**Background**

Builders of outdoor kitchens need a built-in stainless steel gas grill that drops into a masonry island. The owners cook for large parties, often after dark, and leave the grill outdoors all year.

**Goals**
- At least 0.42 m² of main cooking surface and 18 kW under it, with at least three separately set heats side by side.
- The surface carries 300 N of food and iron pans.
- Spit roasting with its own heat, and a place to keep 4 kg of food warm.
- The hood lifts with no more than 50 N at the handle, stays open by itself and lasts 10,000 openings.
- Fat is caught, at least 5 litres of it, and emptied from the front without tools.
- Food and controls can be seen at night. A match can light the grill if its ignition fails.

**Constraints**
- The cutout is 1,003 mm wide, 533 mm deep and 298 mm high, open at the top and front. The grill covers its edges and needs no drilling in the masonry.
- A raised wall may stand on the counter 125 mm behind the cutout. Below the counter the island is hollow for at least 200 mm behind the cutout.
- Natural gas comes by hose with a 1/2 NPT fitting, from the rear.
- No mains voltage inside the grill.
- Rain must not run into the firebox past the front of the shut hood.
- Two people with straps set it in place: 90 kg at most.
- It must pass ANSI Z21.58 for outdoor gas cooking appliances.
- 1,500 a year, at a factory cost of about $1,300.
- The maker is a stainless sheet-metal shop that buys in its castings. It has no press for parts longer than half a metre, and skilled welding hours are scarce.

# The design

**Hanging in the hole**

The island fixes the body. I hang a welded firebox, 990 mm wide, on ledges along both sides and the back. Their turned-down edges rest on the counter, so the grill itself needs no drilling. The louvres stand out 5 mm a side, which makes 1,000 mm in a 1,003 mm hole. Legs on the cutout's floor would also work, but every mason's floor height would then need adjusting. The side ledges reach about 31 mm past the cutout, and the panel covers the front.

Almost all the sheet is 304: 1.5 mm where it carries load, 1.2 mm for skins and covers, 3 mm at the pivots and the regulator. 316 would resist salt better, but the cost aim rules it out. Sheet of 2 mm would add a third to every 1.5 mm piece and use up most of the margin on mass.

**Heat in four lanes**

Three heats could come from three burners of 6 kW, each under a grid some 325 mm wide. Four burners on a 239 mm pitch give one heat more, and grids of 243 x 490 mm that one hand can lift. Four of them make 0.476 m². Each grid has twelve 8 mm rods. With all 300 N on one grid, a rod carries 25 N over 480 mm: 25 x 480 / 8 = 1,500 N mm, and on a section modulus of 50 mm³ that is 30 MPa. A small iron pan that puts it all at mid-span on six rods gives 50 x 480 / 4 = 6,000 N mm, or 120 MPa. That is well below the yield of cold 304, about 205, but close to that of a grid at 300 °C, about 130.

A regulator holds the gas at 1.0 kPa. The jet is 2.1 mm, or 3.46 mm². At 52 m/s, a discharge factor of 0.8 and 35.5 MJ/m³ it passes 5.1 kW, so 20.4 kW in all. Each burner has 95 ports with 543 mm² between them, which is 9.4 W/mm².

Folded vaporizers shield the ports from fat and spread the heat. Loose dividers keep the lanes apart. Carry-over channels lead flame from burner to burner, and a match tube on the right opens 8 mm above two ports, so a match at its top can light the first burner.

The valves are bought, with piezo lighting and the low rate set to about a third, and saddles clamp them over drilled holes in one manifold. That saves a welded socket at each valve. The manifold is painted mild steel, since it lies behind the panel and stainless pipe would add cost without being seen. It runs to the regulator at the right rear corner, whose 1/2 NPT inlet faces the hollow.

For the spit I buy a ceramic infrared burner and mount it behind the food. Its valve shuts off if the flame fails. By the same sum a 1.5 mm jet would pass only 2.6 kW of its rated 3.2, so the jet is 1.5 x √(3.2 / 2.6) = 1.66 mm.

The spit itself comes as a bought kit in the box, with forks and a battery motor. It is a 1/2 in hexagon about 1.2 m long, 14.7 mm over its corners, and the cradles are 16 mm wide. The motor's bracket is screwed to the holes in a cheek and reaches 25 mm out. The hood's end lies 21 mm out, so 4 mm stay clear.

**A hood with a wall behind it**

A one-piece lid hinged at its rear foot is the simplest hood. The hood stands about 320 mm above the ledge, so opened upright it would need about 320 mm behind the hinge, and I have 125 mm from the cutout. Instead the rear of the hood is fixed, and the front part rolls over it on two pivots 402 mm behind the control panel and 91 mm above the ledge. Bumpers stop it on the rear ledge at 95 degrees, where its crown reaches about 104 mm behind the cutout.

The moving hood weighs about 12 kg by estimate and pulls shut with 26 N m. The handle is 480 mm from the pivot, so unaided it takes 54 N, and 65 N with the brake described below. It needs springs. The room is the 19.5 mm between the fixed side and the hood's end. Three turns of 4.2 mm wire at 4.4 mm pitch take 17.4 mm. A fourth turn would need 21.8 mm and does not fit.

In 301 wire the springs would last 7,000 to 19,000 openings by estimate, too close to the 10,000 asked. So the wire is 17-7 PH, age-hardened after coiling: stronger and about as stiff, but dearer. At about 98 N mm a degree and 57 degrees of wind, each spring gives 5.6 N m, at 32 x 5,600 / (π x 4.2³) = 770 MPa. Past 57 degrees the springs pull back and slow the hood.

A disc spring at each pivot clamps the hood's end with about 600 N between a bronze flange and a bronze spacer. With a friction of 0.2 and effective radii of 8 and 14 mm, that is 600 x 0.2 x 22 = 2.6 N m a side. This is the brake that keeps the hood up. The lift is then (26 - 11.2 + 5.3) / 0.48 = 42 N.

A drawn hood would need dies a metre wide. The shop has no press for them, and at a guessed $120,000 they would put $80 on each grill of the first year. So the skin is one laser-cut sheet, rolled at the crown and braked at the crease, foot and back edge, with flat ends welded on. Each end is boxed in by a shallow pan against sideways pulls.

**Where rain and fat go**

The hood's foot turns up inside at 60 degrees, so water drips off the bend. It lands on a sill that falls 8 degrees forward onto the panel. The sill's upstand is 6 mm behind the drip and ends 4.4 mm above the foot.

Fat runs down side chutes at 25 degrees and off a lip at the rear, into one wide tray. A small cup would need a steep funnel under the whole box, and there is little height left below the burners. The tray is 855 mm wide and 20 mm high and holds 852.6 x 514.9 x 18.8 mm = 8.3 litres to the brim. It slides in two channels that stop it tipping when drawn, and it pulls right out.

**Warmth, light and small parts**

The warming rack is welded from 6 mm rod. Two longer rods lie in slots at the sides, so it can slide forward, tilt 40 degrees and lock by its weight. With 40 N of food and 19 N of its own, eight rods share the load at about 43 MPa.

Two 10 W lamps and five 0.25 W LEDs draw 21 W at 12 V. The transformer stands apart in the island, which keeps mains out of the grill. It is bought on a foot, so it needs no hole in the masonry, and its case stands 30 mm above the island's floor, clear of water there.

Most sheet parts are laser cut and braked, so they need no tools of their own. The louvred sides and the tabbed tray guides go to the turret punch. Small repeated pieces such as vaporizers and shutters can be stamped, as none is longer than half a metre. Burners and handle brackets are investment cast. Knobs and bezels are die cast in zinc and chromed. Jets, bushes and pivot bolts are turned.

**Putting it together**

The firebox, chutes, tray guides and fixed hood are welded first and passivated. Then come the rear burner, lamps and probes. The manifold is built with its valves and jets, leak tested and mounted, followed by the rear gas line, regulator and rear cover. The panel is wired on the bench and screwed on from inside the firebox. Burners slide over the nozzles and are pinned, and the loose cooking parts go in. The springs are hooked in, the hood is lowered on, and the spring posts are screwed to it half open, with the springs at ease. The tray goes in last.

**Check against the brief**

The front filler, the hood's damper and the handle's backing plates, which this section calls for, are not yet in the model that follows, and all three hold up its release. The spit kit is not in it either, and has to be added to the parts list.

- Cutout: width and depth met, at 1,000 mm and about 532 mm. Height missed: the front hangs 265 mm below the counter, so a 298 mm opening shows a 33 mm gap. Each grill must come with a slotted filler for it; its shape and a hold without drilling have to be worked out, and the burners' air is to be tested with it in place.
- Surface: met, 0.476 m². Power: 20.4 kW by calculation, to be confirmed in the rate test. Separate heats: met, four.
- 300 N on the grids: met when spread over a grid, 30 MPa; under one small pan on a hot grid, 120 MPa, to be tested. Warm food: met for 4 kg spread over the rack; heaped on its front rods, to be tested.
- Spit roasting: provided, with its own heat and the kit in the box. The kit is to be tried with the hood moving, and its cost has still to be worked out. The rear burner gives 3.2 kW by calculation, to be confirmed in the rate test.
- Lift: 42 N by calculation, about 43 N with the springs' play; to be measured. One broken spring raises it to about 54 N.
- Stays open: by estimate from about 56 degrees up, to be tested. Below that a hand must lower it; dropped, it lands with 6 to 8 J. That can crush fingers on the sill, so safe closing is missed. The hood must get a damper that acts only on closing; its size and a place out of the heat have to be worked out.
- 10,000 openings: to be tested. The springs' life in 17-7 PH wire has still to be worked out, and until then this counts as the thinnest margin in the design.
- Tray: met, 8.3 litres, out by the front.
- No mains inside: met. Light on food and controls: provided, to be judged at night. Match lighting: to be tested.
- Wall behind: met, 104 mm of 125. Gas inlet: met. Edges covered: met at the sides and back, by 31 and 35 mm; missed at the front until the filler closes the gap.
- No drilling: met. The grill hangs on the counter, and the transformer stands on its foot.
- Rain at the front: to be tested.
- Mass: about 77 kg by estimate, to be weighed.
- ANSI Z21.58: to be tested.
- Outdoors all year: not shown. The 304, its welds and the painted manifold need a corrosion test.
- Welding: the hours are not counted yet, and have to be set against those the shop can spare for 1,500 grills a year.
- Cost: not costed; parts, hours and tools have to be added up against the $1,300 before release. 304, braked sheet instead of drawn panels, the mild steel manifold and the saddle-clamped valves serve it.

One more weak spot stays open. Someone leaning on the handle with 200 N brings the skin beside the brackets close to yield, by estimate. It needs a backing plate behind each bracket, whose size must be worked out before release. Two others I accept. The upturned foot forms a trough that has to be wiped out. The large cut edges need deburring by hand.

design.py (build123d, millimetres) builds the pieces and their assembly, and ends with product, the parts list, where each made piece names the folder of its shop programs. Its other words: bodies: what moves as one, the first standing still; joins: how the copies of a body hold; joints: a tree, each at 0 in the pose drawn; after: joints that move first; holds_by: the pair that keeps a setting, or hand, or load; lifts_off: kept on by its weight, or free to be pulled out; stops: copies that meet at the end of a range; springs: their two ends; cables: drawn only; order: each copy with the way it comes from, and how far; show: about six seconds of the product at work; stands: false if it is held, hung or bolted down; mounted: what a wall, door or bench holds; comes_out: pulls right out; along: threaded on before the wire is fixed; beside: lies by the product; carries: the load of its use; yearly: how many are made in a year; spec: the ratings, loads, sizes and flows of such a product; turn: leaves its place by turning. Part 1 of 3:

FILE: design.py
"""Built-in 42 in gas grill: four cast burners, an infrared back burner and a sprung roll-top hood."""
from math import acos, asin, atan2, cos, degrees, dist, radians, sin, tan

from build123d import *

# y = 0 is the back of the control panel. Profiles are (y, z), and bends have one thickness as inside radius unless another is named.
T, SKIN = 1.5, 1.2  # structure; skins and covers
HALF = 533
PILOT, CLEAR = 3.3, 5  # holes for 4.2 sheet screws

# Firebox
BOX, BOX_FOOT, BOX_BACK, BOX_TOP_BACK = 495, 124, 466, 505
SIDE_LAP, TOP_LAP = 8, 4  # the sides run past the rear wall, for a fillet weld
DECK, COUNTER, DECK_BACK = 283, 265, 570
WALL_FRONT, BOX_FRONT, GRID_STEP, GRID_SEAT, TAMER_SEAT = 3, 45, 18, 267, 208
DRIP, DRIP_HALF = [(BOX_BACK - T, 46), (449, 37)], 408  # the rear wall's lip over the tray
MITRE = [(BOX + T, DECK_BACK - HALF + BOX + T), (HALF - 2 * T, DECK_BACK - 2 * T)]
LOUVRE, LOUVRE_Y, LOUVRE_Z = (86, 16, 5), (163, 373), (178, 202, 226)  # length, width, height; square-ended
HOPPER_L, HOPPER_Y = BOX_BACK - T - BOX_FRONT, (BOX_BACK - T + BOX_FRONT) / 2
GUIDE, GUIDE_FOOT, TAB_Y, TAB = 432, 8.5, 180, (30, 8)
TRACK_W, TRACK_H, TRACK_FRONT, FLARE, FLARE_L, SIDE_FLARE_L = 20, 25, 43, 20, 20, 12
TAB_Z, PAN_FLOOR = GUIDE_FOOT + TRACK_H + 1.5 * T, GUIDE_FOOT + 2 * T
CHUTE = [(BOX - T, BOX_FOOT + 20), (BOX - T, BOX_FOOT + 2), (400, 83)]
CHUTE_SLOPE = (CHUTE[1][1] - CHUTE[2][1]) / (CHUTE[1][0] - CHUTE[2][0])
GUIDE_TOP = CHUTE[2][1] + (GUIDE - T - CHUTE[2][0]) * CHUTE_SLOPE
SERVICE_Y, WIRE_X, WIRE_HOLE = 522, (-330, 400), 11
CLIP_Y, CLIP_Z, CLIP_UP, CLIP_R, CLIP_T = 150, 74, 12, 4.5, 1.6  # clips hold the leads off the hot chutes
DECK_CLIPS = [(200, 545), (-200, 545)]  # and the lamps' leads down in the fresh air, under the infrared burner

# Control panel and tray
FACE, PANEL_FOOT, NOSE_Z, NOSE_R = -54, 37, 228, 10
PANEL = [(WALL_FRONT, DECK), (-82, 271), (-84, NOSE_Z), (FACE, NOSE_Z), (FACE, PANEL_FOOT)]
SILL_HALF, SILL_LAP, SILL_BACK, SILL_H = HALF - 5, 13, 10, 6  # its lap on the panel and its run behind it; the upstand's height
PITCH, GAS_Z = 239, 131
BURNER_X, REAR_X = [PITCH * (k - 1.5) for k in range(4)], -PITCH
VALVE_X, DIVIDER_X = sorted([*BURNER_X, REAR_X]), [-PITCH, 0, PITCH]
SWITCHES, SWITCH_D = [(483, 150), (483, 118)], 16
LED_Y, LED_D, SHIELD_SCREWS = -73, 8, [(x, -62) for x in (-300, 0, 300)]
TRANSFORMER = (250, 680, 60)  # a separate unit on its lead, in the cool of the island; it stands on the floor there
PANEL_SCREWS = [(side * x, y, z) for side in (1, -1)  # driven from inside the firebox
                for x, y, z in ((122, WALL_FRONT + T, 275), (467, WALL_FRONT + T, 275), (300, BOX_FRONT, 48))]
KNOB_D, SMALL_KNOB_D, KNOB_H, KNOB_GAP, KNOB_DOME = 59, 48, 25, 8, 3
BEZEL_H, BEZEL_RIM, BEZEL_FLOOR, BEZEL_SCREW = 7, 10.5, 2, 14
STEM_D, STEM_FLAT, STEM_HOLE = 8, 2.5, 11  # D stem of the valves
SEAT_D, SEAT_FLAT, SEAT, HUB_R = STEM_D + 0.1, STEM_FLAT + 0.05, (6, 18), 7
SET_Z, SET_L, KEY_HOLE = 12, 5, 4.5  # M4 set screw on the stem's flat, reached from below
BADGE, BADGE_Z, PLATE, PLATE_AT, BADGE_T = (42, 28), 195, (92, 38), (-460, 77), 2
TRAY_TOP, PAN_HALF, PAN_H = 34, GUIDE - 2 * T - 1.5, 20

# Hood
HOOD_FRONT, HOOD_FOOT, CREASE, CREASE_R, CROWN_R = 3, 286, 395, 10, 290
FOOT_L, FOOT_RISE = 27, 60  # the foot's flange rises over the sill's upstand, and rain drips off its bend
RISE, RISE_L, FALL, FALL_L = 42, 395, 25, 205
PIVOT, EAR_R, PIVOT_D, JOURNAL_D = (402, 374), 17, 8, 12
SPIT_Y, SPIT_Z, SPIT_W = 307, 382, 22
HANDLE_X, HANDLE_Z, HANDLE_OUT, HANDLE_D, HANDLE_WALL = 446, 336, 79, 28, 1.2
BRACKET_H, BRACKET_W, BRACKET_TIP, BRACKET_SCREWS = 76, 35, 24, [(17, 27), (17, -27)]
GAUGE_UP, GAUGE_D, GAUGE_STEM, GAUGE_RING = 130, 76, 10, (96, 82, 12)
BUMPER_Y, BUMPER_H, STOP_W, STOP_L, STOP_X = 65, HOOD_FOOT - DECK, 14, 90, 524.5
END_PAN, PAN_CORNER, PAN_SLOPE = 8.5, (362, 370), 146  # depth; its lower edge runs from beside the spring over the spit's notch
WIRE_D, HOOK, LEG_SLOPE, HOOD_POST = 4.2, (495, 370), 20, (423, 416)
COIL_R, COIL_PITCH, COIL_TURNS, PRELOAD, SPRING_BEND, HOOK_L, EYE_WRAP = 27, 4.4, 3, 57, 8.5, 17, 290
POST_D, POST_RIM, POST_L = 13, 17, 7
PIVOT_NUT, SPACER_SCREW = (8, 14, 6.5, 10.5, 0.9), 15.5  # DIN 929: thread, flats, height, hole, collar; radius of the two M5 screws

# Fixed hood
CHEEK, BACK, SHOULDER, LINER, ROOF = 512, 573, 424, (513, 493), (430, 523)
ROOF_DROP, DAM, VENT, VENT_Z = 1.6, 12, (70, 8), (303, 405)
COVER_SCREWS, RACK_SCREWS, MOTOR_HOLES = [(526, 334), (526, 417)], [(481, 408), (502, 387)], [(293, 309), (330, 309)]
RADIANT, RADIANT_SCREWS = (560, 70, 40), (250, 40)
PROBES, PROBE_L, SPARK_GAP, PROBE_COVER_X, PROBE_COVER_SCREW = [(-205, 326), (-175, 326)], 40, 3, -190, 42
LAMP, LAMP_D, LAMP_SCREW = (440, 390), 40, 27
RACK_PIVOT, RACK_W, RACK_PIN_W, RACK_L, RACK_D, RACK_RODS, RACK_PITCH = (500, 441), 994, 1016, 168, 6, 8, 22
RACK_STAY, RACK_TILT, RACK_SLIDE, RAMP = 4, 40, 18, 165  # rods counted from the pivot; lock angle; the slots' length and slope

# Gas train: 1/4 in tube and 3/8 in pipe; the NPT threads of the bought fittings are drawn without their taper
PIPE_D, PIPE_WALL, PIPE_R, PIPE_PITCH, PIPE_THREAD, NIPPLE_L = 17.2, 2.3, 35, 1.411, 12, 38
PIPE_X, PIPE_Z, PIPE_END, REGULATOR_Y, BOSS_D = 465, 57, 469, 502, 25
INLET_D, INLET_PITCH, INLET_Y, INLET_L = 21.34, 1.814, 31, 15  # 1/2 NPT; the hose joins it in the island's hollow, which runs on under the counter behind the cutout
MANIFOLD_Y, MANIFOLD_Z, MANIFOLD_END, TAP_D, STAY_X = -12, 103, -410, 6, (-300, 240)
MANIFOLD = [(MANIFOLD_END, MANIFOLD_Y, MANIFOLD_Z), (PIPE_X, MANIFOLD_Y, MANIFOLD_Z), (PIPE_X, 85, PIPE_Z), (PIPE_X, PIPE_END - NIPPLE_L, PIPE_Z)]
STAY_SCREWS, REAR_STAY_SCREWS, PLATE_T = [(18, 9), (18, -9)], [(418, 57), (394, 57)], 3
SADDLE_SCREW, PILOT_JET, PILOT_TIP, NOZZLE_D = 14, (40, 21), 82, 10
LINE_D, LINE_WALL, LINE_R, OUTLET_Y, RISER = 6.35, 0.7, 20, 22, (-365, 527)
LINE_X, LINE_Z = -GUIDE - CLIP_T - CLIP_R, CLIP_Z - CLIP_UP  # clipped along the left tray guide
LINE = [(REAR_X, OUTLET_Y, GAS_Z - 16), (REAR_X, OUTLET_Y, LINE_Z), (LINE_X, -10, LINE_Z), (LINE_X, RISER[1], LINE_Z), (*RISER, LINE_Z), (*RISER, SPIT_Z - 14)]
JET, REAR_JET, JET_AF, JET_HEAD, JET_THREAD = 2.1, 1.66, 6, 8, 7  # natural gas
REAR_INLET = (2.5, 13)  # drill and depth: a short land makes up for the loss in the long line

# Burners, from the mouth; tamers and grids
MOUTH_Y, BURNER_UNDER, BURNER_OVER, BURNER_WALL = 56, 15, 17, 3
BOW_TIE = [(35, 0), (35, 20), (50, 34), (50, 62), (22, 200), (50, 338), (50, 370)]  # half outline
VENTURI = [(9, 150), (6, 44), (33.5, 16.5)]  # half passage: outlet, throat, inlet
PORT_ROWS = [((41, 42), (13, 196.5), 2.8), ((13, 203.5), (41, 358), 2.6)]  # first port, last port, drill
BRIDGE = [(x, 200, 2.6) for x in (-6.5, 0, 6.5)]  # these ports lead the flame across the waist
PORTS_IN_ROW, AIR_X, AIR_D, LOCK_R, SHUT, PEG, PIN_Y, PIN_D = 23, 19.5, 20, 12, 60, (28, 345), 382, 5
RAIL_Z = GAS_Z - BURNER_UNDER - T
DIVIDER_Z, DIVIDER_EAR, DIVIDER_GAP = 166, 15, 8  # foot; its ears' reach over the ledges; its ends' distance from the walls
FORK_W, FORK_Z, FORK_LEG, FORK_L, FORK_SLOT, FORK_DEPTH = 30, 188, 16, 28, T + 0.5, 20
TAMER_W, TAMER_TOP, TAMER_H, TAMER_L = 224, 128, 30, 452
ROD_D, RODS, GRID_W, GRID_L = 8, 12, 243, 490  # turned over, a grid lies one rod lower
MIDDLE = (WALL_FRONT + BOX_TOP_BACK) / 2
MATCH_D, MATCH_WALL, MATCH_R, MATCH_Y = 12, 1, 24, 263
MATCH_X, MATCH_MOUTH = BOX - T - MATCH_D / 2, (BURNER_X[-1] + PORT_ROWS[1][0][0], GAS_Z + BURNER_OVER + 8)  # over the right row of ports
MATCH = [(x, MATCH_Y, z) for x, z in ((MATCH_X, 262), (MATCH_X, 199), (383, 188), MATCH_MOUTH)]


def step(point, angle, length):
    return point[0] + length * cos(radians(angle)), point[1] + length * sin(radians(angle))


def heading(a, b):
    return degrees(atan2(b[1] - a[1], b[0] - a[0]))


def both_sides(points):
    return [(side * x, y) for side in (1, -1) for x, y in points]


def at(point, way):
    return Plane(point, z_dir=way).location


APEX = step((HOOD_FRONT, CREASE), RISE, RISE_L)
TAIL = step(APEX, -FALL, FALL_L)
HOOD = [TAIL, APEX, (HOOD_FRONT, CREASE), (HOOD_FRONT, HOOD_FOOT)]
EDGE = heading(PIVOT, TAIL) + degrees(asin(EAR_R / dist(PIVOT, TAIL)))  # slope of the hood's back edge
DECK_NOSE = (DECK_BACK - 2 * T, DECK - 2 * T)
STOP_OUT = EAR_R + BUMPER_H + 2 * T
OPEN = round(EDGE - heading(PIVOT, DECK_NOSE) - degrees(asin(STOP_OUT / dist(PIVOT, DECK_NOSE))), 2)  # bumpers on that edge land on the rear ledge
STOP = Plane((0, *step(step(PIVOT, EDGE - 90, EAR_R), EDGE, (dist(PIVOT, DECK_NOSE) ** 2 - STOP_OUT ** 2) ** 0.5)), x_dir=(1, 0, 0), z_dir=(0, *step((0, 0), EDGE + 90, 1)))
GAUGE = Plane((0, *step((HOOD_FRONT, CREASE), RISE, GAUGE_UP)), x_dir=(1, 0, 0), z_dir=(0, *step((0, 0), RISE + 90, 1)))
PORTS = [(side * (a[0] + (b[0] - a[0]) * k / (PORTS_IN_ROW - 1)), a[1] + (b[1] - a[1]) * k / (PORTS_IN_ROW - 1), d)
         for side in (1, -1) for a, b, d in PORT_ROWS for k in range(PORTS_IN_ROW)] + BRIDGE
SPACER_SCREWS = [step(PIVOT, way, SPACER_SCREW) for way in (90, -90)]
LOCK = step((0, 0), 90 - SHUT / 2, LOCK_R)
FRONT, REAR, RIGHT, LEFT, UP, DOWN = (0, -1, 0), (0, 1, 0), (1, 0, 0), (-1, 0, 0), (0, 0, 1), (0, 0, -1)
LOW = (Align.CENTER, Align.CENTER, Align.MIN)
HIGH = (Align.CENTER, Align.CENTER, Align.MAX)


def rounded(points, radii):
    """A polygon with the corners that radii names rounded."""
    with BuildSketch() as shape:
        Polygon(*points, align=None)
        for point, radius in radii:
            fillet(shape.vertices().sort_by_distance(Vector(point))[0], radius)
    return shape.sketch


def bent(points, t, radii={}):
    """The section of a bent sheet: the points follow one face, and the metal lies on their left."""
    near = [Vector(p) for p in points]
    left = [(b - a).normalized().rotate(Axis.Z, 90) for a, b in zip(near, near[1:])]
    far = [p + (m + n) * (t / (1 + m.dot(n))) for p, m, n in zip(near, left[:1] + left, left + left[-1:])]
    corners = []
    for k in range(1, len(near) - 1):
        inner, outer = (far[k], near[k]) if left[k - 1].cross(left[k]).Z > 0 else (near[k], far[k])
        corners += [(inner, radii.get(k, t)), (outer, radii.get(k, t) + t)]
    return rounded(near + far[::-1], corners)


def piped(points, radius, d, wall):
    with BuildPart() as pipe:
        with BuildLine() as path:
            for a, b in zip(turns := bend_ends(points, radius), turns[1:]):
                if a[1] == b[1]:
                    Line(a[0], b[0])
                else:
                    TangentArc(a[0], b[0], tangent=a[1])
        with BuildSketch(Plane(points[0], z_dir=turns[0][1])):
            Circle(d / 2)
            Circle(d / 2 - wall, mode=Mode.SUBTRACT)
        sweep(path=path.wire())
    return pipe.part


def bend_ends(points, radius):
    """Place and direction at both ends of each straight of a bent pipe."""
    points = [Vector(p) for p in points]
    ways = [(b - a).normalized() for a, b in zip(points, points[1:])]
    backs = [0, *(radius * tan(acos(m.dot(n)) / 2) for m, n in zip(ways, ways[1:])), 0]
    return [end for k, way in enumerate(ways) for end in ((points[k] + way * backs[k], way), (points[k + 1] - way * backs[k + 1], way))]


def turned(*profile):
    with BuildPart() as body:
        with BuildSketch(Plane.XZ):
            Polygon(*profile, align=None)
        revolve(axis=Axis.Z)
    return body.part


def hexagon(across, z0, z1):
    with BuildPart() as prism:
        with BuildSketch(Plane.XY.offset(z0)):
            RegularPolygon(across / 2, 6, major_radius=False)
        extrude(amount=z1 - z0)
    return prism.part


def facing(y):
    """A sketch plane at y, in (x, z); it extrudes toward the front."""
    return Plane.XZ.offset(-y)


# ---------------------------------------------------------------- firebox

def make_louvre():
    length, width, height = LOUVRE
    with BuildPart() as louvre:
        with BuildSketch(Plane.XZ.offset(width / 2)):
            Trapezoid(length, height, 45, align=(Align.CENTER, Align.MIN))
        extrude(amount=-width)
        split(bisect_by=Plane((0, width / 2, 0), z_dir=(0, -height, -width)))
    return louvre.part


def make_right_side(louvres=True):
    with BuildPart() as side:
        with BuildSketch(facing(WALL_FRONT)):
            add(bent([(BOX, BOX_FOOT), (BOX, DECK - T), (HALF - T, DECK - T), (HALF - T, COUNTER)], T))
        extrude(amount=WALL_FRONT - MITRE[1][1])
        with BuildSketch(Plane.XY.offset(BOX_FOOT)):
            add(bent([(HALF - 2, T), (BOX, T), (BOX, 20)], T))
        extrude(amount=COUNTER - 6 - BOX_FOOT)
        with BuildSketch(Plane.YZ):
            lower, upper, ledge = BOX_BACK + SIDE_LAP, BOX_TOP_BACK + TOP_LAP, TAMER_SEAT - SIDE_LAP
            Polygon((lower, 0), (BACK, 0), (BACK, 250), (upper, 250), (upper, ledge), (lower, ledge), align=None)
        extrude(amount=BOX, mode=Mode.SUBTRACT)
        with BuildSketch():
            Polygon((0, MITRE[0][1]), *MITRE, (0, MITRE[1][1]), align=None)
        extrude(amount=DECK, mode=Mode.SUBTRACT)
        for x, mode in ((BOX, Mode.ADD), (BOX - T, Mode.SUBTRACT)) if louvres else ():
            with Locations(Plane.YZ.offset(x)), Locations(*[(y, z) for y in LOUVRE_Y for z in LOUVRE_Z]):
                add(make_louvre(), mode=mode)
                if mode == Mode.ADD:
                    with Locations((0, 0, -T)):
                        Box(*LOUVRE[:2], T, align=LOW)
    return side.part


def make_left_side(louvres=True):
    return mirror(make_right_side(louvres), Plane.YZ)


def hopper_corners():
    """What the front and rear walls lose below the chutes."""
    with BuildSketch() as corners:
        Polygon((GUIDE, 0), (HALF, 0), (HALF, BOX_FOOT), (BOX - T, BOX_FOOT), (GUIDE, GUIDE_TOP - 1), align=None)
        mirror(about=Plane.YZ)
    return corners.sketch


def make_front_wall():  # its top ends under the sill
    upper, lower = WALL_FRONT + T, WALL_FRONT + T + GRID_STEP
    with BuildPart() as wall:
        with BuildSketch(Plane.YZ):
            add(bent([(BOX_FRONT, PANEL_FOOT), (BOX_FRONT, TAMER_SEAT), (lower, TAMER_SEAT), (lower, GRID_SEAT), (upper, GRID_SEAT), (upper, DECK)], T))
        extrude(amount=BOX - T, both=True)
        with BuildSketch(facing(BOX_FRONT)):
            add(hopper_corners())
            with Locations(*[(x, GAS_Z) for x in BURNER_X]):
                Circle(NOZZLE_D / 2 + 1)
                with Locations(PILOT_JET):
                    Circle(4)
            with Locations(*[(x, MANIFOLD_Z) for x in STAY_X]), Locations(*STAY_SCREWS):
                Circle(CLEAR / 2)
            with Locations((0, 70)), GridLocations(PITCH / 2, 0, 7, 1):
                SlotOverall(70, 14)  # air slots; the outer ones end short of the chutes' drip
        extrude(amount=T, mode=Mode.SUBTRACT)
        with Locations(*[at(screw, REAR) for screw in PANEL_SCREWS]):
            Hole(CLEAR / 2, T)
    return wall.part


def make_rear_wall():
    upper, lower, inner, relief = BOX_TOP_BACK - T, BOX_TOP_BACK - T - GRID_STEP, BOX_BACK - T, DRIP[0][1] + 3
    with BuildPart() as wall:
        with BuildSketch(Plane.YZ):
            add(bent([(DECK_BACK, COUNTER), (DECK_BACK, DECK), (upper, DECK), (upper, GRID_SEAT), (lower, GRID_SEAT), (lower, TAMER_SEAT), (inner, TAMER_SEAT), *DRIP], T))
        extrude(amount=MITRE[1][0], both=True)
        with BuildSketch(facing(BOX_BACK)):
            with Locations((DRIP_HALF, 0)):
                Rectangle(HALF, relief, align=Align.MIN)
            mirror(about=Plane.YZ)
        extrude(amount=BOX_BACK, mode=Mode.SUBTRACT)
        with BuildSketch(facing(BOX_BACK)):  # beside the lip, two legs stop the tray
            with Locations((DRIP_HALF + 2, GUIDE_FOOT)):
                Rectangle(GUIDE - DRIP_HALF - 2, relief - GUIDE_FOOT, align=Align.MIN)
            mirror(about=Plane.YZ)
        extrude(amount=T)
        with BuildSketch():
            Polygon((BOX - T, 0), (HALF, 0), (HALF, MITRE[1][1]), *MITRE[::-1], (BOX - T, MITRE[0][1]), align=None)
            mirror(about=Plane.YZ)
            with Locations(*[(x, SERVICE_Y) for x in WIRE_X], RISER):
                Circle(WIRE_HOLE / 2)
            with Locations(*DECK_CLIPS):
                Circle(PILOT / 2)
        extrude(amount=DECK, mode=Mode.SUBTRACT)
        with BuildSketch(facing(BOX_BACK)):
            add(hopper_corners())
            with Locations(*REAR_STAY_SCREWS):
                Circle(PILOT / 2)
        extrude(amount=T, mode=Mode.SUBTRACT)
    return wall.part


def make_chute():  # leads fat from the side into the tray
    with BuildPart() as chute:
        with BuildSketch(Plane.XZ):
            add(bent(CHUTE[::-1], T))
        extrude(amount=HOPPER_L / 2, both=True)
    return chute.part


def make_guide(tabs=True):
    with BuildPart() as guide:
        with BuildSketch(Plane.XZ):
            add(bent([(GUIDE - 25, GUIDE_FOOT), (GUIDE, GUIDE_FOOT), (GUIDE, GUIDE_TOP)], T))
        extrude(amount=HOPPER_L / 2, both=True)
        with Locations(*[at((GUIDE, y, CLIP_Z), RIGHT) for y in (CLIP_Y, -CLIP_Y)]):
            Hole(PILOT / 2, T)
        if tabs:  # lanced inward, they hold the tray's track in place for welding
            with Locations(*[(GUIDE - T / 2, y, TAB_Z) for y in (TAB_Y, -TAB_Y)]):
                Box(T, *TAB, align=LOW, mode=Mode.SUBTRACT)
                Box(TAB[1], TAB[0], T, align=(Align.MAX, Align.CENTER, Align.CENTER))
    return guide.part

def make_track():  # a channel that keeps the drawn tray from tipping; three tongues flare its mouth
    half, flat = TRACK_H / 2, TRACK_W - 2 * T
    tongues = [((-TRACK_W + flat / 2, -half), RIGHT, flat, FLARE_L), ((-TRACK_W + flat / 2, half), LEFT, flat, FLARE_L), ((0, 0), UP, TRACK_H - 4 * T, SIDE_FLARE_L)]
    with BuildPart() as track:
        with BuildSketch(facing(BOX_BACK - T)):
            add(bent([(-TRACK_W, -half), (0, -half), (0, half), (-TRACK_W, half)], T))
        extrude(amount=BOX_BACK - T - TRACK_FRONT)
        for (x, z), across, width, length in tongues:
            with BuildSketch(Plane((x, TRACK_FRONT, z), x_dir=FRONT, z_dir=-Vector(across))):
                add(bent([(0, 0), (2, 0), step((2, 0), -FLARE, length)], T))
            extrude(amount=width / 2, both=True)
    return track.part


def make_burner_rail():
    with BuildPart() as rail:
        with BuildSketch(Plane.YZ):
            add(bent([(BOX_BACK - T, RAIL_Z - 25), (BOX_BACK - T, RAIL_Z), (BOX_BACK - 40, RAIL_Z)], T))
        extrude(amount=400, both=True)
        with Locations(*[(x, MOUTH_Y + PIN_Y, RAIL_Z) for x in BURNER_X]):
            Hole(PIN_D / 2 + 0.25)
    return rail.part

def make_fork():  # spot welded inside a wall, it holds a divider upright; its tongue slopes down and drips into the tray
    tip = step((0, 0), -45, FORK_L)
    with BuildPart() as fork:
        with BuildSketch(Plane.YZ):
            add(bent([(0, FORK_LEG), (0, 0), tip], T))
        extrude(amount=FORK_W / 2, both=True)
        with BuildSketch(Plane(origin=(0, *tip), x_dir=RIGHT, z_dir=(0, 1, 1))):
            RectangleRounded(FORK_SLOT, 2 * FORK_DEPTH, 0.5)
        extrude(amount=T, mode=Mode.SUBTRACT)
    return fork.part


def make_match_tube():  # its foot looks down on two ports, whose gas rises to a match at its top and flashes back
    return piped(MATCH, MATCH_R, MATCH_D, MATCH_WALL)


# ---------------------------------------------------------------- fixed hood

def make_cheek():
    front = [(385, ROOF[1]), (335, 405), (280, 405), (200, 335), (25, 325)]
    with BuildPart() as cheek:
        with BuildSketch(Plane.YZ):
            add(rounded([(25, DECK), (BACK, DECK), (BACK, SHOULDER), LINER, ROOF, *front], [(p, 10) for p in front]))
            with Locations((SPIT_Y, SPIT_Z + 22)):
                SlotOverall(60, 16, rotation=90, mode=Mode.SUBTRACT)  # cradle for the spit
            with Locations(step(HOOK, LEG_SLOPE, -1)):
                SlotOverall(7.5, WIRE_D + 0.3, rotation=LEG_SLOPE, mode=Mode.SUBTRACT)
            for places, d in (([PIVOT], PIVOT_D + 0.3), (SPACER_SCREWS, 5.5), (COVER_SCREWS + RACK_SCREWS, CLEAR), (MOTOR_HOLES, 5)):
                with Locations(*places):
                    Circle(d / 2, mode=Mode.SUBTRACT)
        extrude(amount=T / 2, both=True)
    return cheek.part


def make_pivot_plate():  # spreads the pivot's moment into the cheek
    with BuildPart() as plate:
        Cylinder(28, PLATE_T, align=LOW)
        Hole(PIVOT_NUT[3] / 2)
        with PolarLocations(SPACER_SCREW, 2):
            Hole(5.5 / 2)
    return plate.part


def make_liner():  # the roof ends in a dam against driven rain
    with BuildPart() as liner:
        with BuildSketch(Plane.YZ):
            add(bent([(LINER[0], DECK), *[(y, z - ROOF_DROP) for y, z in (LINER, ROOF)], (ROOF[0], ROOF[1] + DAM)], T))
        extrude(amount=CHEEK - T, both=True)
        with BuildSketch(facing(LINER[0])):
            with Locations((0, SPIT_Z)):
                RectangleRounded(RADIANT[0] - 18, RADIANT[1] - 14, 2)
                with GridLocations(2 * RADIANT_SCREWS[0], 2 * RADIANT_SCREWS[1], 2, 2):
                    Circle(CLEAR / 2)
            with Locations(*PROBES):
                Circle(3.25)
            with Locations((PROBE_COVER_X, PROBES[0][1])), GridLocations(2 * PROBE_COVER_SCREW, 0, 2, 1):
                Circle(PILOT / 2)
            with Locations(*both_sides([LAMP])):
                Circle(LAMP_D / 2 + 0.25)
                with GridLocations(2 * LAMP_SCREW, 0, 2, 1):
                    Circle(PILOT / 2)
        extrude(amount=T, mode=Mode.SUBTRACT)
    return liner.part


def make_rear_cover():  # runs up over the liner's roof, in under the hood's drip; two rows of slots air the space behind the liner
    x, low, high = CHEEK - T, DECK + 2, SHOULDER - 5
    with BuildPart() as cover:
        with BuildSketch(Plane.YZ):
            add(bent([(BACK, low), (BACK, SHOULDER), LINER, step(ROOF, heading(ROOF, LINER), 10)], SKIN))
        extrude(amount=x - 0.3, both=True)
        with BuildSketch(facing(BACK)):
            with Locations((x - 2 * SKIN, low)):
                Rectangle(2 * SKIN, high + 2 - low, align=Align.MIN)
            mirror(about=Plane.YZ)
        extrude(amount=SKIN, mode=Mode.SUBTRACT)
        with BuildSketch(Plane.XY.offset(low)):
            add(bent([(x, LINER[0] + 3), (x, BACK), (-x, BACK), (-x, LINER[0] + 3)], SKIN))
        extrude(amount=high - low)
        for side in (1, -1):
            with BuildSketch(Plane.YZ.offset(side * x)):
                Polygon((LINER[0] + 3, high), (BACK - 15, high), (BACK - 30, high + 15), (LINER[0] + 3, high + 15), align=None)
            extrude(amount=-side * SKIN)
        with BuildSketch(Plane.YZ):
            with Locations(*COVER_SCREWS):
                Circle(PILOT / 2)
        extrude(amount=x, both=True, mode=Mode.SUBTRACT)
        with BuildSketch(facing(BACK)):
            with Locations(*[(0, z) for z in VENT_Z]), GridLocations(90, 0, 10, 1):
                SlotOverall(*VENT)
        extrude(amount=SKIN, mode=Mode.SUBTRACT)
    return cover.part


def make_probe_cover():  # its roof keeps fat off both probes, gathers gas from the tile, and takes the spark from the electrode's tip
    with BuildPart() as cover:
        with BuildSketch():
            add(bent([(52, 0), (30, 0), (30, -16), (-30, -16), (-30, 0), (-52, 0)], SKIN))
        extrude(amount=14, both=True)
        with BuildSketch(Plane.YZ):
            add(bent([(-16, 0), (-16, PROBE_L + SPARK_GAP), (-2, PROBE_L + SPARK_GAP)], SKIN))
        extrude(amount=26, both=True)
        with BuildSketch(Plane.XZ):
            with GridLocations(2 * PROBE_COVER_SCREW, 0, 2, 1):
                Circle(CLEAR / 2)
        extrude(amount=SKIN, mode=Mode.SUBTRACT)
    return cover.part


def on_ramp(pin, forward, up):
    return step(step(pin, RAMP, forward), RAMP - 90, up)


def make_right_rack_rest():
    """The rack's pivot rod lies in a sloping slot. Lifted, its stay rod rides up the tower and slips back into the lock; drawn forward, it comes free."""
    x, back, r = CHEEK - T, LINER[0] - 4, RACK_D / 2
    level, raised = (step(RACK_PIVOT, 180 - tilt, RACK_STAY * RACK_PITCH) for tilt in (0, RACK_TILT))
    pivot = [(RACK_SLIDE - r - 0.5, 9), (RACK_SLIDE - r - 0.5, r + 0.5), (-r, r + 0.5), (-r, -r), (RACK_SLIDE + r, -r), (RACK_SLIDE + r, 4)]
    lock = [(-8, 9), (RACK_SLIDE + 5, 9), (RACK_SLIDE + 5, r), (-r, r), (-r, -r - 0.5), (RACK_SLIDE - 5, -r - 0.5)]
    seat = [(-r - 1.5, -r), (RACK_SLIDE + 6, -r)]
    slots = [on_ramp(pin, *p) for pin, points in ((RACK_PIVOT, pivot), (raised, lock), (level, seat)) for p in points]
    outline = [(back, 379), (back, RACK_PIVOT[1] + 7), *slots, (slots[-1][0], 406), (465, 406), (496, 379)]
    with BuildPart() as rest:
        with BuildSketch(facing(back)):
            add(bent([(x, 379), (x, 418), (x - 10, 418), (x - 10, ROOF[1])], T))
        extrude(amount=RACK_L)
        with BuildSketch(Plane.YZ):
            add(rounded(outline, [(p, 1) for p in outline]))
            with Locations(*RACK_SCREWS):
                Circle(PILOT / 2, mode=Mode.SUBTRACT)
        extrude(amount=x, mode=Mode.INTERSECT)
    return rest.part


def make_left_rack_rest():
    return mirror(make_right_rack_rest(), Plane.YZ)


# ---------------------------------------------------------------- hood

def make_hood_skin():
    corner = (HOOD_FRONT, HOOD_FOOT + 2 * SKIN * (1 - tan(radians(45 + FOOT_RISE / 2))))  # rounded, it ends at HOOD_FOOT
    with BuildPart() as skin:
        with BuildSketch(Plane.YZ):
            add(bent([step(TAIL, EDGE, -12), *HOOD[:3], corner, step(corner, FOOT_RISE, FOOT_L)], SKIN, {2: CROWN_R - SKIN, 3: CREASE_R}))
        extrude(amount=HALF - T, both=True)
        with BuildSketch(facing(HOOD_FRONT)):
            with Locations(*both_sides([(HANDLE_X + x, HANDLE_Z + z) for x, z in BRACKET_SCREWS])):
                Circle(3)
        extrude(amount=-SKIN, mode=Mode.SUBTRACT)
        with Locations(GAUGE):
            Cylinder(GAUGE_STEM / 2 + 0.25, 3 * SKIN, mode=Mode.SUBTRACT)
    return skin.part


def make_right_hood_end():
    under = PIVOT[1] - EAR_R
    ear = (TAIL[0] - (TAIL[1] - under) / tan(radians(EDGE)), under)
    knees = [(198, HOOD_FOOT), (SPIT_Y - SPIT_W / 2, under)]
    notch = [(SPIT_Y + side * SPIT_W / 2, SPIT_Z) for side in (-1, 1)]
    heel = (SPIT_Y + SPIT_W / 2, under)
    back = Plane((HALF, *step(TAIL, EDGE, -15)), x_dir=(1, 0, 0), z_dir=(0, *step((0, 0), EDGE, -1)))
    foot = Plane((HALF, BUMPER_Y - 20 + STOP_L, HOOD_FOOT), x_dir=RIGHT, z_dir=FRONT)
    with BuildPart() as end:
        with BuildSketch(Plane.YZ.offset(HALF)):
            add(rounded([*knees, *notch, heel, ear, *HOOD], [(ear, EAR_R), (APEX, CROWN_R), (HOOD[2], CREASE_R + SKIN), (HOOD[3], 2 * SKIN), (TAIL, 2 * SKIN), (heel, 4), *((p, 8) for p in knees)]))
            for place, d in (((SPIT_Y, SPIT_Z), SPIT_W), (PIVOT, JOURNAL_D + 0.3), (HOOD_POST, 5.5)):
                with Locations(place):
                    Circle(d / 2, mode=Mode.SUBTRACT)
        extrude(amount=-T)
        for edge in (back, foot):
            with BuildSketch(edge.offset(-T)):  # reliefs
                Rectangle(2 * T, 8)
            extrude(amount=STOP_L + 2 * T, mode=Mode.SUBTRACT)
            with BuildSketch(edge):  # these flanges carry the bumpers; the back one ends short of the spring's hook
                add(bent([(-STOP_W, 0), (0, 0), (0, 4)], T))
            extrude(amount=STOP_L)
        with Locations(STOP.location * Pos(STOP_X, 0), Pos(STOP_X, BUMPER_Y, HOOD_FOOT)):
            Hole(2, T)
    return end.part


def make_left_hood_end():
    return mirror(make_right_hood_end(), Plane.YZ)


def make_right_end_pan():  # welded along all three edges, it boxes in the hood's end against a sideways pull on the handle
    x = HALF - T - END_PAN
    with BuildPart() as pan:
        with BuildSketch(Plane.YZ.offset(x)):
            add(rounded([*HOOD, (TAIL[0], HOOD_FOOT)], [(APEX, CROWN_R)]))
            offset(amount=-SKIN, kind=Kind.INTERSECTION)
            Polygon(PAN_CORNER, step(PAN_CORNER, EDGE, 400), step(PAN_CORNER, PAN_SLOPE, 400), align=None, mode=Mode.INTERSECT)
        extrude(amount=T)
        for start, way, length in ((step(PAN_CORNER, EDGE, 231), EDGE + 180, 230), (step(PAN_CORNER, PAN_SLOPE, 6), PAN_SLOPE, 254)):
            with BuildSketch(Plane((x, *start), x_dir=RIGHT, z_dir=(0, *step((0, 0), way, 1)))):
                add(bent([(0, 1), (0, -2 * T), (END_PAN, -2 * T)], T))
            extrude(amount=length)
    return pan.part


def make_left_end_pan():
    return mirror(make_right_end_pan(), Plane.YZ)


def bracket_body(inset):
    with BuildPart() as body:
        with BuildSketch(Plane.YZ.offset(inset)):
            nose, base = (-HANDLE_OUT, 0), (0, BRACKET_H / 2 - inset)
            radius = HANDLE_D / 2 + 0.5 - inset
            touch = step(nose, heading(nose, base) + degrees(acos(radius / dist(nose, base))), radius)
            with BuildLine():
                Polyline(touch, base, (0, -base[1]), (touch[0], -touch[1]))
                ThreePointArc(touch, step(nose, 180, radius), (touch[0], -touch[1]))
            make_face()
        extrude(amount=BRACKET_W)
        split(bisect_by=Plane((BRACKET_W - inset, 0, 0), z_dir=(-HANDLE_OUT, BRACKET_W - BRACKET_TIP, 0)))
    return body.part


def bracket_pocket():
    with BuildPart() as pocket:
        add(bracket_body(3))
        with BuildSketch(Plane.XZ):
            for x, z in BRACKET_SCREWS:
                with Locations((x, z * 4 / 3)):
                    SlotOverall(abs(z) * 2 / 3 + 10, 10, rotation=90)
        extrude(amount=HANDLE_OUT, mode=Mode.SUBTRACT)
        fillet([e for e in pocket.edges() if e.center().Y < -0.1], 1)
    return pocket.part


def spigot_core():
    return at((0, -HANDLE_OUT, 0), (-1, 0, 0)) * turned((0, 0), (9.3, 0), (9.6, 10), (0, 10))


def make_handle_bracket(tapped=True):
    with BuildPart() as bracket:
        add(bracket_body(0))
        fillet([e for e in bracket.edges() if e.center().Y < -1], 1)
        with Locations(at((0, -HANDLE_OUT, 0), (-1, 0, 0))):  # the tube's spigot
            Cylinder(HANDLE_D / 2 - HANDLE_WALL - 0.25, 10, align=LOW)
        add([bracket_pocket(), spigot_core()], mode=Mode.SUBTRACT)
        for x, z in BRACKET_SCREWS if tapped else ():
            add(at((x, 0, z), (0, 1, 0)) * turned((0, 0), (2.5, 0), (2.5, -9), (2.1, -9), (2.1, -11.5), (0, -12.8)), mode=Mode.SUBTRACT)
    return bracket.part


def make_handle():
    with BuildPart() as tube:
        with BuildSketch(Plane.YZ):
            Circle(HANDLE_D / 2)
            Circle(HANDLE_D / 2 - HANDLE_WALL, mode=Mode.SUBTRACT)
        extrude(amount=HANDLE_X, both=True)
    return tube.part


def make_gauge_ring():
    foot, top, height = GAUGE_RING
    seat, bore = GAUGE_D / 2 + 0.2, GAUGE_STEM / 2 + 0.25
    return turned((bore, 0), (foot / 2, 0), (foot / 2, 1), (top / 2, height), (seat, height), (seat, 2), (bore, 2))


SPACER_D, SPACER_L, SPACER_BORE, SPACER_TAP = 44, HALF - T - CHEEK, JOURNAL_D + 0.2, (10, 14)
JOURNAL_L, FLANGE_T, DISC_T, DISC_H = 12, 1.5, 0.7, 0.9
PIVOT_HEAD, PIVOT_L, PIVOT_THREAD, SOCKET, SOCKET_DRILLED = (20, 4), 40, 16, 5, 5


def make_spacer():  # the spring's arbor, screwed to the cheek; its chamfer leads the hood on
    r, (tapped, drilled) = SPACER_D / 2, SPACER_TAP
    with BuildPart() as spacer:
        add(turned((SPACER_BORE / 2, 0), (r, 0), (r, SPACER_L - 2), (r - 2, SPACER_L), (SPACER_BORE / 2, SPACER_L)))
        with PolarLocations(SPACER_SCREW, 2):
            add(turned((0, 0), (2.5, 0), (2.5, tapped), (2.1, tapped), (2.1, drilled - 1.3), (0, drilled)), mode=Mode.SUBTRACT)
    return spacer.part


def make_pivot_bush():  # the hood's journal; the disc spring presses its flange on the hood's end, as a brake
    bore, r = PIVOT_D / 2 + 0.1, PIVOT_HEAD[0] / 2
    return turned((bore, -JOURNAL_L), (JOURNAL_D / 2 - 0.5, -JOURNAL_L), (JOURNAL_D / 2, 1 - JOURNAL_L), (JOURNAL_D / 2, 0), (r, 0), (r, FLANGE_T), (bore, FLANGE_T))


def make_pivot_bolt():
    r, h, shank = PIVOT_HEAD[0] / 2, PIVOT_HEAD[1], PIVOT_D / 2
    with BuildPart() as bolt:
        add(turned((0, -PIVOT_L), (shank - 1, -PIVOT_L), (shank, 1 - PIVOT_L), (shank, 0), (r, 0), (r, h - 1), (r - 1, h), (0, h)))
        add(hexagon(SOCKET, h - 3, h), mode=Mode.SUBTRACT)
        add(turned((0, h), (SOCKET / 2, h), (SOCKET / 2, h - SOCKET_DRILLED + 0.3 * SOCKET), (0, h - SOCKET_DRILLED)), mode=Mode.SUBTRACT)
    return bolt.part


def make_spring_post():  # tapped M5
    return turned((2.5, 0), (POST_D / 2, 0), (POST_D / 2, POST_L - 2), (POST_RIM / 2, POST_L - 2), (POST_RIM / 2, POST_L), (2.5, POST_L))


COIL_L, EYE_R = COIL_PITCH * COIL_TURNS, (POST_D + WIRE_D) / 2 + 0.1
SPRING_X = HALF - T - 0.4 - WIRE_D / 2 - COIL_L
LEAVE = heading(PIVOT, HOOD_POST) - degrees(acos((COIL_R + EYE_R) / dist(PIVOT, HOOD_POST)))  # where both legs leave the coil
ROOT, EYE = step(PIVOT, LEAVE, COIL_R), step(HOOD_POST, LEAVE, -EYE_R)
KNEE = step(ROOT, LEAVE - 90, dist(ROOT, HOOK) * sin(radians(LEG_SLOPE - heading(ROOT, HOOK))) / cos(radians(LEAVE - LEG_SLOPE)))
SIDE_LEG = [Vector(*HOOK, -HOOK_L), Vector(HOOK), Vector(KNEE), Vector(ROOT)]


def make_right_spring():
    """Hooked in the cheek and looped round the hood's post: it lifts the hood as far as PRELOAD, and brakes it beyond. The axis is z, from the cheek outward."""
    with BuildPart() as spring:
        with BuildLine() as path:
            FilletPolyline(*SIDE_LEG, radius=SPRING_BEND)
            add(Pos(PIVOT) * Helix(COIL_PITCH, COIL_L, COIL_R, mode=Mode.PRIVATE).rotate(Axis.Z, LEAVE))
            Line((*ROOT, COIL_L), (*EYE, COIL_L))
            ThreePointArc(*[(*step(HOOD_POST, LEAVE - share * EYE_WRAP, -EYE_R), COIL_L) for share in (0, 0.5, 1)])
        with BuildSketch(Plane(SIDE_LEG[0])):
            Circle(WIRE_D / 2)
        sweep(path=path.wire())
    return spring.part


def make_left_spring():
    return mirror(make_right_spring(), Plane.XY)


# ---------------------------------------------------------------- control panel and tray

def make_panel():
    floor = [(BOX_FRONT - T, PANEL_FOOT), (BOX_FRONT - T, PANEL_FOOT + 18)]  # shuts the valves off from the grease pan; air comes in at its ends
    with BuildPart() as panel:
        with BuildSketch(Plane.YZ):
            add(bent([(WALL_FRONT, DECK - 15), *PANEL, *floor], SKIN, {2: NOSE_R}))
        extrude(amount=HALF - T, both=True)
        with BuildSketch():
            with Locations((DRIP_HALF, FACE + 20)):
                Rectangle(HALF, HALF, align=Align.MIN)
            mirror(about=Plane.YZ)
        extrude(amount=GAS_Z, mode=Mode.SUBTRACT)
        with Locations(*[at(screw, REAR) for screw in PANEL_SCREWS]):
            Hole(PILOT / 2, T + SKIN)
        with Locations(*[(x, y, NOSE_Z) for x, y in SHIELD_SCREWS]):
            Hole(CLEAR / 2, SKIN)
        with BuildSketch(facing(FACE)):
            with Locations(*[(x, GAS_Z) for x in VALVE_X]):
                Circle(STEM_HOLE / 2)
                with GridLocations(2 * BEZEL_SCREW, 0, 2, 1):
                    Circle(PILOT / 2)
            with Locations(*SWITCHES):
                Circle(SWITCH_D / 2 + 0.1)
        extrude(amount=-SKIN, mode=Mode.SUBTRACT)
        with Locations(*[(x, LED_Y, NOSE_Z) for x in VALVE_X]):
            Cylinder(LED_D / 2, 3 * SKIN, mode=Mode.SUBTRACT)
    return panel.part


def make_sill():  # seam welded on the panel, it covers the front wall and stands up behind the hood's foot, so that rain runs off forward
    front, back = (step(PANEL[0], heading(PANEL[1], PANEL[0]), run) for run in (-SILL_LAP, SILL_BACK))
    with BuildPart() as sill:
        with BuildSketch(Plane.YZ):
            add(bent([front, back, step(back, 90, SILL_H)], SKIN))
        extrude(amount=SILL_HALF, both=True)
    return sill.part


def make_right_cap():
    with BuildPart() as cap:
        with BuildSketch(Plane.YZ.offset(HALF)):
            add(rounded([*PANEL, (PANEL[0][0], PANEL_FOOT)], [(PANEL[1], NOSE_R + SKIN), (PANEL[2], 2 * SKIN), (PANEL[3], SKIN), (PANEL[4], 2 * SKIN)]))
            split(bisect_by=Plane.YZ.offset(-2 * T), keep=Keep.BOTTOM)
            with Locations(*[(-68 + 17.5 * k, 246 + 2.5 * k) for k in range(4)]):
                SlotOverall(17, 6, rotation=90, mode=Mode.SUBTRACT)
        extrude(amount=-T)
        with BuildSketch(Plane.XY.offset(PANEL_FOOT)):
            add(bent([(HALF, -10), (HALF, 0), (BOX + 3, 0)], T))
        extrude(amount=DECK - 3 - PANEL_FOOT)
    return cap.part


def make_left_cap():
    return mirror(make_right_cap(), Plane.YZ)


def make_led_shield():  # screwed on once the LEDs are wired; their leads pass its end
    foot = NOSE_Z + SKIN
    with BuildPart() as shield:
        with BuildSketch(Plane.YZ):
            add(bent([(LED_Y + 5, foot), (-30, foot), (-30, 264)], SKIN))
        extrude(amount=400, both=True)
        with Locations(*[(x, y, foot) for x, y in SHIELD_SCREWS]):
            Hole(PILOT / 2, SKIN)
    return shield.part

def make_tray_pan():
    floor, front, back = PAN_FLOOR, FACE + SKIN, BOX_BACK - T
    with BuildPart() as pan:  # the corner gaps are welded up tight; the beads are left off
        with BuildSketch(Plane.YZ):
            add(bent([(front, floor + PAN_H), (front, floor), (back, floor), (back, floor + PAN_H)], SKIN))
        extrude(amount=PAN_HALF - 2 * SKIN, both=True)
        with BuildSketch(facing(back - 2 * SKIN)):
            add(bent([(-PAN_HALF, floor + PAN_H), (-PAN_HALF, floor), (PAN_HALF, floor), (PAN_HALF, floor + PAN_H)], SKIN))
        extrude(amount=back - front - 4 * SKIN)
    return pan.part


def make_tray_front():
    with BuildPart() as front:
        with BuildSketch(Plane.YZ):
            add(bent([(FACE + 24, TRAY_TOP), (FACE, TRAY_TOP), (FACE, 0), (FACE + 12, 0)], SKIN))
        extrude(amount=HALF - 2 * SKIN, both=True)
        with BuildSketch(Plane.XY.offset(2 * SKIN)):
            add(bent([(-HALF, 0), (-HALF, FACE), (HALF, FACE), (HALF, 0)], SKIN))
        extrude(amount=TRAY_TOP - 4 * SKIN)
        for side in (1, -1):
            with BuildSketch(Plane.YZ.offset(side * HALF)):
                with Locations((0, 0)):
                    Rectangle(-FACE - 4, TRAY_TOP, align=(Align.MAX, Align.MIN))
            extrude(amount=-side * SKIN)
    return front.part

def make_knob(d=KNOB_D, machined=True):
    r, top = d / 2, KNOB_H + KNOB_DOME
    with BuildPart() as knob:
        with BuildSketch(Plane.XZ) as section:
            hollow = [(r - 3.4, KNOB_H - 2), (HUB_R + 0.5, top - 2.7)]
            with BuildLine():
                Polyline((r, KNOB_H), (r, KNOB_H - 3), (r - 0.5, 0), (r - 2.7, 0), *hollow, (HUB_R, SEAT[0]), (0, SEAT[0]), (0, top))
                TangentArc((0, top), (r, KNOB_H), tangent=(1, 0))
            make_face()
            fillet([section.vertices().sort_by_distance(Vector(p))[0] for p in hollow], 0.6)
        revolve(axis=Axis.Z)
        with PolarLocations(r + 3.1, 24), Locations(Rot(0, 1, 0)):  # grip flutes
            add(turned((0, -1), (4.4, -1), (4.2, KNOB_H - 3.5), (0, KNOB_H - 3.5)), mode=Mode.SUBTRACT)
        with BuildSketch(Plane.XY.offset(SEAT[0])) as seat:  # cored small, then broached for the D stem
            Circle(SEAT_D / 2)
            split(bisect_by=Plane.XZ.offset(SEAT_FLAT), keep=Keep.BOTTOM)
        extrude(amount=SEAT[1] - SEAT[0], mode=Mode.SUBTRACT if machined else Mode.PRIVATE)
        extrude(offset(seat.sketch, -0.05, kind=Kind.INTERSECTION, mode=Mode.PRIVATE), KNOB_H - 1 - SEAT[0], taper=1.3, mode=Mode.SUBTRACT)
        if machined:
            add(at((0, 0, SET_Z), FRONT) * turned((0, 0), (2, 0), (2, HUB_R + 2), (KEY_HOLE / 2, HUB_R + 2), (KEY_HOLE / 2, r), (0, r)), mode=Mode.SUBTRACT)
        with Locations(Pos(0, 0.58 * r, top - 2.2) * Rot(-200 / r, 0, 0)):  # index recess, with its dot
            Cylinder(0.3 * r, 3, align=LOW, mode=Mode.SUBTRACT)
            with Locations((0, 0.14 * r, -0.2)):
                Cone(2, 1.8, 1.3, align=LOW)
    return knob.part


def make_bezel(knob_d=KNOB_D):
    well, foot, h = knob_d / 2 + 1, knob_d / 2 + BEZEL_RIM, BEZEL_H
    with BuildPart() as bezel:
        with BuildSketch(Plane.XZ):
            rim = [(foot - 1, h), (well + 0.3, h)]
            hollow = [(well + 2.2, h - 2), (foot - 2.7, h - 2)]
            add(rounded([(8.5, 0), (well + 1.9, 0), *hollow, (foot - 2, 0), (foot, 0), *rim, (well, BEZEL_FLOOR), (8.6, BEZEL_FLOOR)], [(p, 0.8) for p in rim + hollow + [(well, BEZEL_FLOOR)]]))
        revolve(axis=Axis.Z)
        with GridLocations(2 * BEZEL_SCREW, 0, 2, 1):
            Cone(CLEAR / 2, CLEAR / 2 + 0.1, BEZEL_FLOOR, align=LOW, mode=Mode.SUBTRACT)
    return bezel.part


def make_badge(size=BADGE):
    with BuildPart() as badge:
        with BuildSketch():
            RectangleRounded(*size, 4)
        extrude(amount=BADGE_T)
    return badge.part


# ---------------------------------------------------------------- gas train and cooking parts

def make_manifold():
    with BuildPart() as manifold:
        add(piped(MANIFOLD, PIPE_R, PIPE_D, PIPE_WALL))
        with Locations(*[(x, MANIFOLD_Y, MANIFOLD_Z) for x in VALVE_X]):
            Cylinder(TAP_D / 2, PIPE_D, align=LOW, mode=Mode.SUBTRACT)
    return manifold.part


def make_stay():  # carries the manifold
    reach = BOX_FRONT - T - MANIFOLD_Y
    with BuildPart() as stay:
        with BuildSketch():
            add(bent([(28, reach), (0, reach), (0, -18)], T))
        extrude(amount=18, both=True)
        with BuildSketch(Plane.YZ):
            Circle(PIPE_D / 2 + 0.2)
        extrude(amount=T, mode=Mode.SUBTRACT)
        with BuildSketch(facing(reach)):
            with Locations(*STAY_SCREWS):
                Circle(PILOT / 2)
        extrude(amount=T, mode=Mode.SUBTRACT)
    return stay.part


def make_regulator_stay():  # takes the regulator's weight and side loads
    with BuildPart() as stay:
        with BuildSketch(facing(BOX_BACK)):
            with Locations((406, 37)):
                RectangleRounded(44, 58, 4)
            SlotArc(Edge.make_line((PIPE_X, PIPE_Z), (424, 15.5)), 15)
            with Locations((PIPE_X, PIPE_Z)):
                Circle(BOSS_D / 2 + 4.5)
                Circle(BOSS_D / 2 + 0.5, mode=Mode.SUBTRACT)
            with Locations(*REAR_STAY_SCREWS):
                Circle(CLEAR / 2, mode=Mode.SUBTRACT)
        extrude(amount=-PLATE_T)
    return stay.part


def make_rear_line():
    return piped(LINE, LINE_R, LINE_D, LINE_WALL)


def make_orifice(bore=JET, inlet=None):  # M5 thread
    with BuildPart() as orifice:
        add(hexagon(JET_AF, 0, JET_HEAD))
        add(turned((0, 0), (1.95, 0), (1.95, -1.5), (2.5, -1.5), (2.5, 0.5 - JET_THREAD), (2, -JET_THREAD), (0, -JET_THREAD)))
        Hole(bore / 2)
        if inlet:
            r, tip = inlet[0] / 2, inlet[1] - JET_THREAD
            add(turned((0, -JET_THREAD), (r, -JET_THREAD), (r, tip - 0.6 * r), (0, tip)), mode=Mode.SUBTRACT)
    return orifice.part


def bow_tie():
    outline = BOW_TIE + [(-x, y) for x, y in BOW_TIE[::-1]]
    return rounded(outline, [(p, 5 if p[1] == 0 else 10) for p in outline])


def make_burner(drilled=True):
    height = BURNER_UNDER + BURNER_OVER
    with BuildPart() as burner:
        with BuildSketch(Plane.XY.offset(-BURNER_UNDER)):
            add(bow_tie())
        extrude(amount=height)
        fillet(burner.edges().group_by(Axis.Z)[-1], 4)
        with BuildPart(mode=Mode.SUBTRACT) as chamber:
            with BuildSketch(Plane.XY.offset(-BURNER_UNDER)) as room:
                add(bow_tie())
                offset(amount=-BURNER_WALL)
                rib = bent(VENTURI, BURNER_WALL, {1: 12})  # two ribs form the venturi; the mixture flows back beside them to the front ports
                add([rib, mirror(rib, Plane.YZ, mode=Mode.PRIVATE)], mode=Mode.SUBTRACT)
                fillet([v for v in room.vertices() if v.Y > 10 and rib.distance_to((abs(v.X), v.Y, 0)) < 0.01 and abs(v.Y - VENTURI[1][1]) > 10], 1.2)
            extrude(amount=height - BURNER_WALL)
            fillet(chamber.edges().group_by(Axis.Z)[-1], 1)
        with Locations(*[(x, y, BURNER_OVER) for x, y in both_sides([PEG])]):
            Cone(2, 1.8, 13, align=LOW)
        if drilled:
            for _, _, drill in PORT_ROWS:
                with Locations(*[(x, y, BURNER_OVER) for x, y, d in PORTS if d == drill]):
                    Hole(drill / 2, BURNER_WALL + 1)
            with BuildSketch(Plane.XZ):
                add(air_holes())
                with Locations(LOCK):
                    Circle(1.5)
            extrude(amount=-BURNER_WALL - 1, mode=Mode.SUBTRACT)
    return burner.part


def air_holes():
    with BuildSketch() as holes:
        Circle(NOZZLE_D / 2 + 0.25)
        with GridLocations(2 * AIR_X, 0, 2, 1):
            Circle(AIR_D / 2)
    return holes.sketch


def make_burner_base():  # welded on gas-tight all round
    with BuildPart() as base:
        with BuildSketch():
            add(bow_tie())
            with Locations((0, PIN_Y - 10)):
                SlotOverall(40, 24, rotation=90)
            with Locations((0, PIN_Y)):
                Circle(PIN_D / 2 + 0.25, mode=Mode.SUBTRACT)
        extrude(amount=T)
    return base.part


def make_shutter():  # turns 60 degrees from open to shut
    with BuildPart() as shutter:
        with BuildSketch():
            Circle(AIR_X + AIR_D / 2 + 3.5)
            add(air_holes(), mode=Mode.SUBTRACT)
            SlotArc(CenterArc((0, 0), LOCK_R, 90 - SHUT / 2, SHUT, mode=Mode.PRIVATE), 3.4, mode=Mode.SUBTRACT)
        extrude(amount=SKIN)
    return shutter.part


def make_carry_over():
    span = PITCH / 2 - PEG[0]
    with BuildPart() as channel:
        with BuildSketch(Plane.YZ):
            add(bent([(11, 0), (11, 10), (-11, 10), (-11, 0)], SKIN))
        extrude(amount=span + 8, both=True)
        with GridLocations(2 * span, 0, 2, 1):
            Hole(3)
    return channel.part


def make_divider():  # its ears lie on the ledges, its ends stand in two forks, and it keeps the vaporizers over their burners
    half, top = HOPPER_L / 2, GRID_SEAT - 3
    outline = [(half - DIVIDER_GAP, DIVIDER_Z), (half - DIVIDER_GAP, TAMER_SEAT), (half + DIVIDER_EAR, TAMER_SEAT), (half + DIVIDER_EAR, top)]
    outline += [(-y, z) for y, z in outline[::-1]]
    with BuildPart() as divider:
        with BuildSketch(Plane.YZ):
            add(rounded(outline, [(p, 3) for p in outline if p not in (outline[1], outline[-2])]))
        extrude(amount=T / 2, both=True)
    return divider.part


def make_tamer():
    eave, ridge = (TAMER_W / 2, 0), (TAMER_TOP / 2, TAMER_H)
    middle, slope = [(a + b) / 2 for a, b in zip(eave, ridge)], heading(eave, ridge)
    with BuildPart() as tamer:
        with BuildSketch(Plane.XZ):
            add(bent([(-eave[0], 0), (-ridge[0], TAMER_H), ridge, eave], SKIN))
        extrude(amount=TAMER_L / 2, both=True)
        for side in (1, -1):
            normal = step((0, 0), slope - 90, 1)
            with BuildSketch(Plane((side * middle[0], 0, middle[1]), x_dir=(0, 1, 0), z_dir=(side * normal[0], 0, normal[1]))):
                with GridLocations(34, 0, 12, 1):
                    SlotOverall(34, 10, rotation=90)
            extrude(amount=2 * SKIN, both=True, mode=Mode.SUBTRACT)
    return tamer.part


def make_rod(d, length):
    with BuildPart() as rod:
        Cylinder(d / 2, length)
    return rod.part
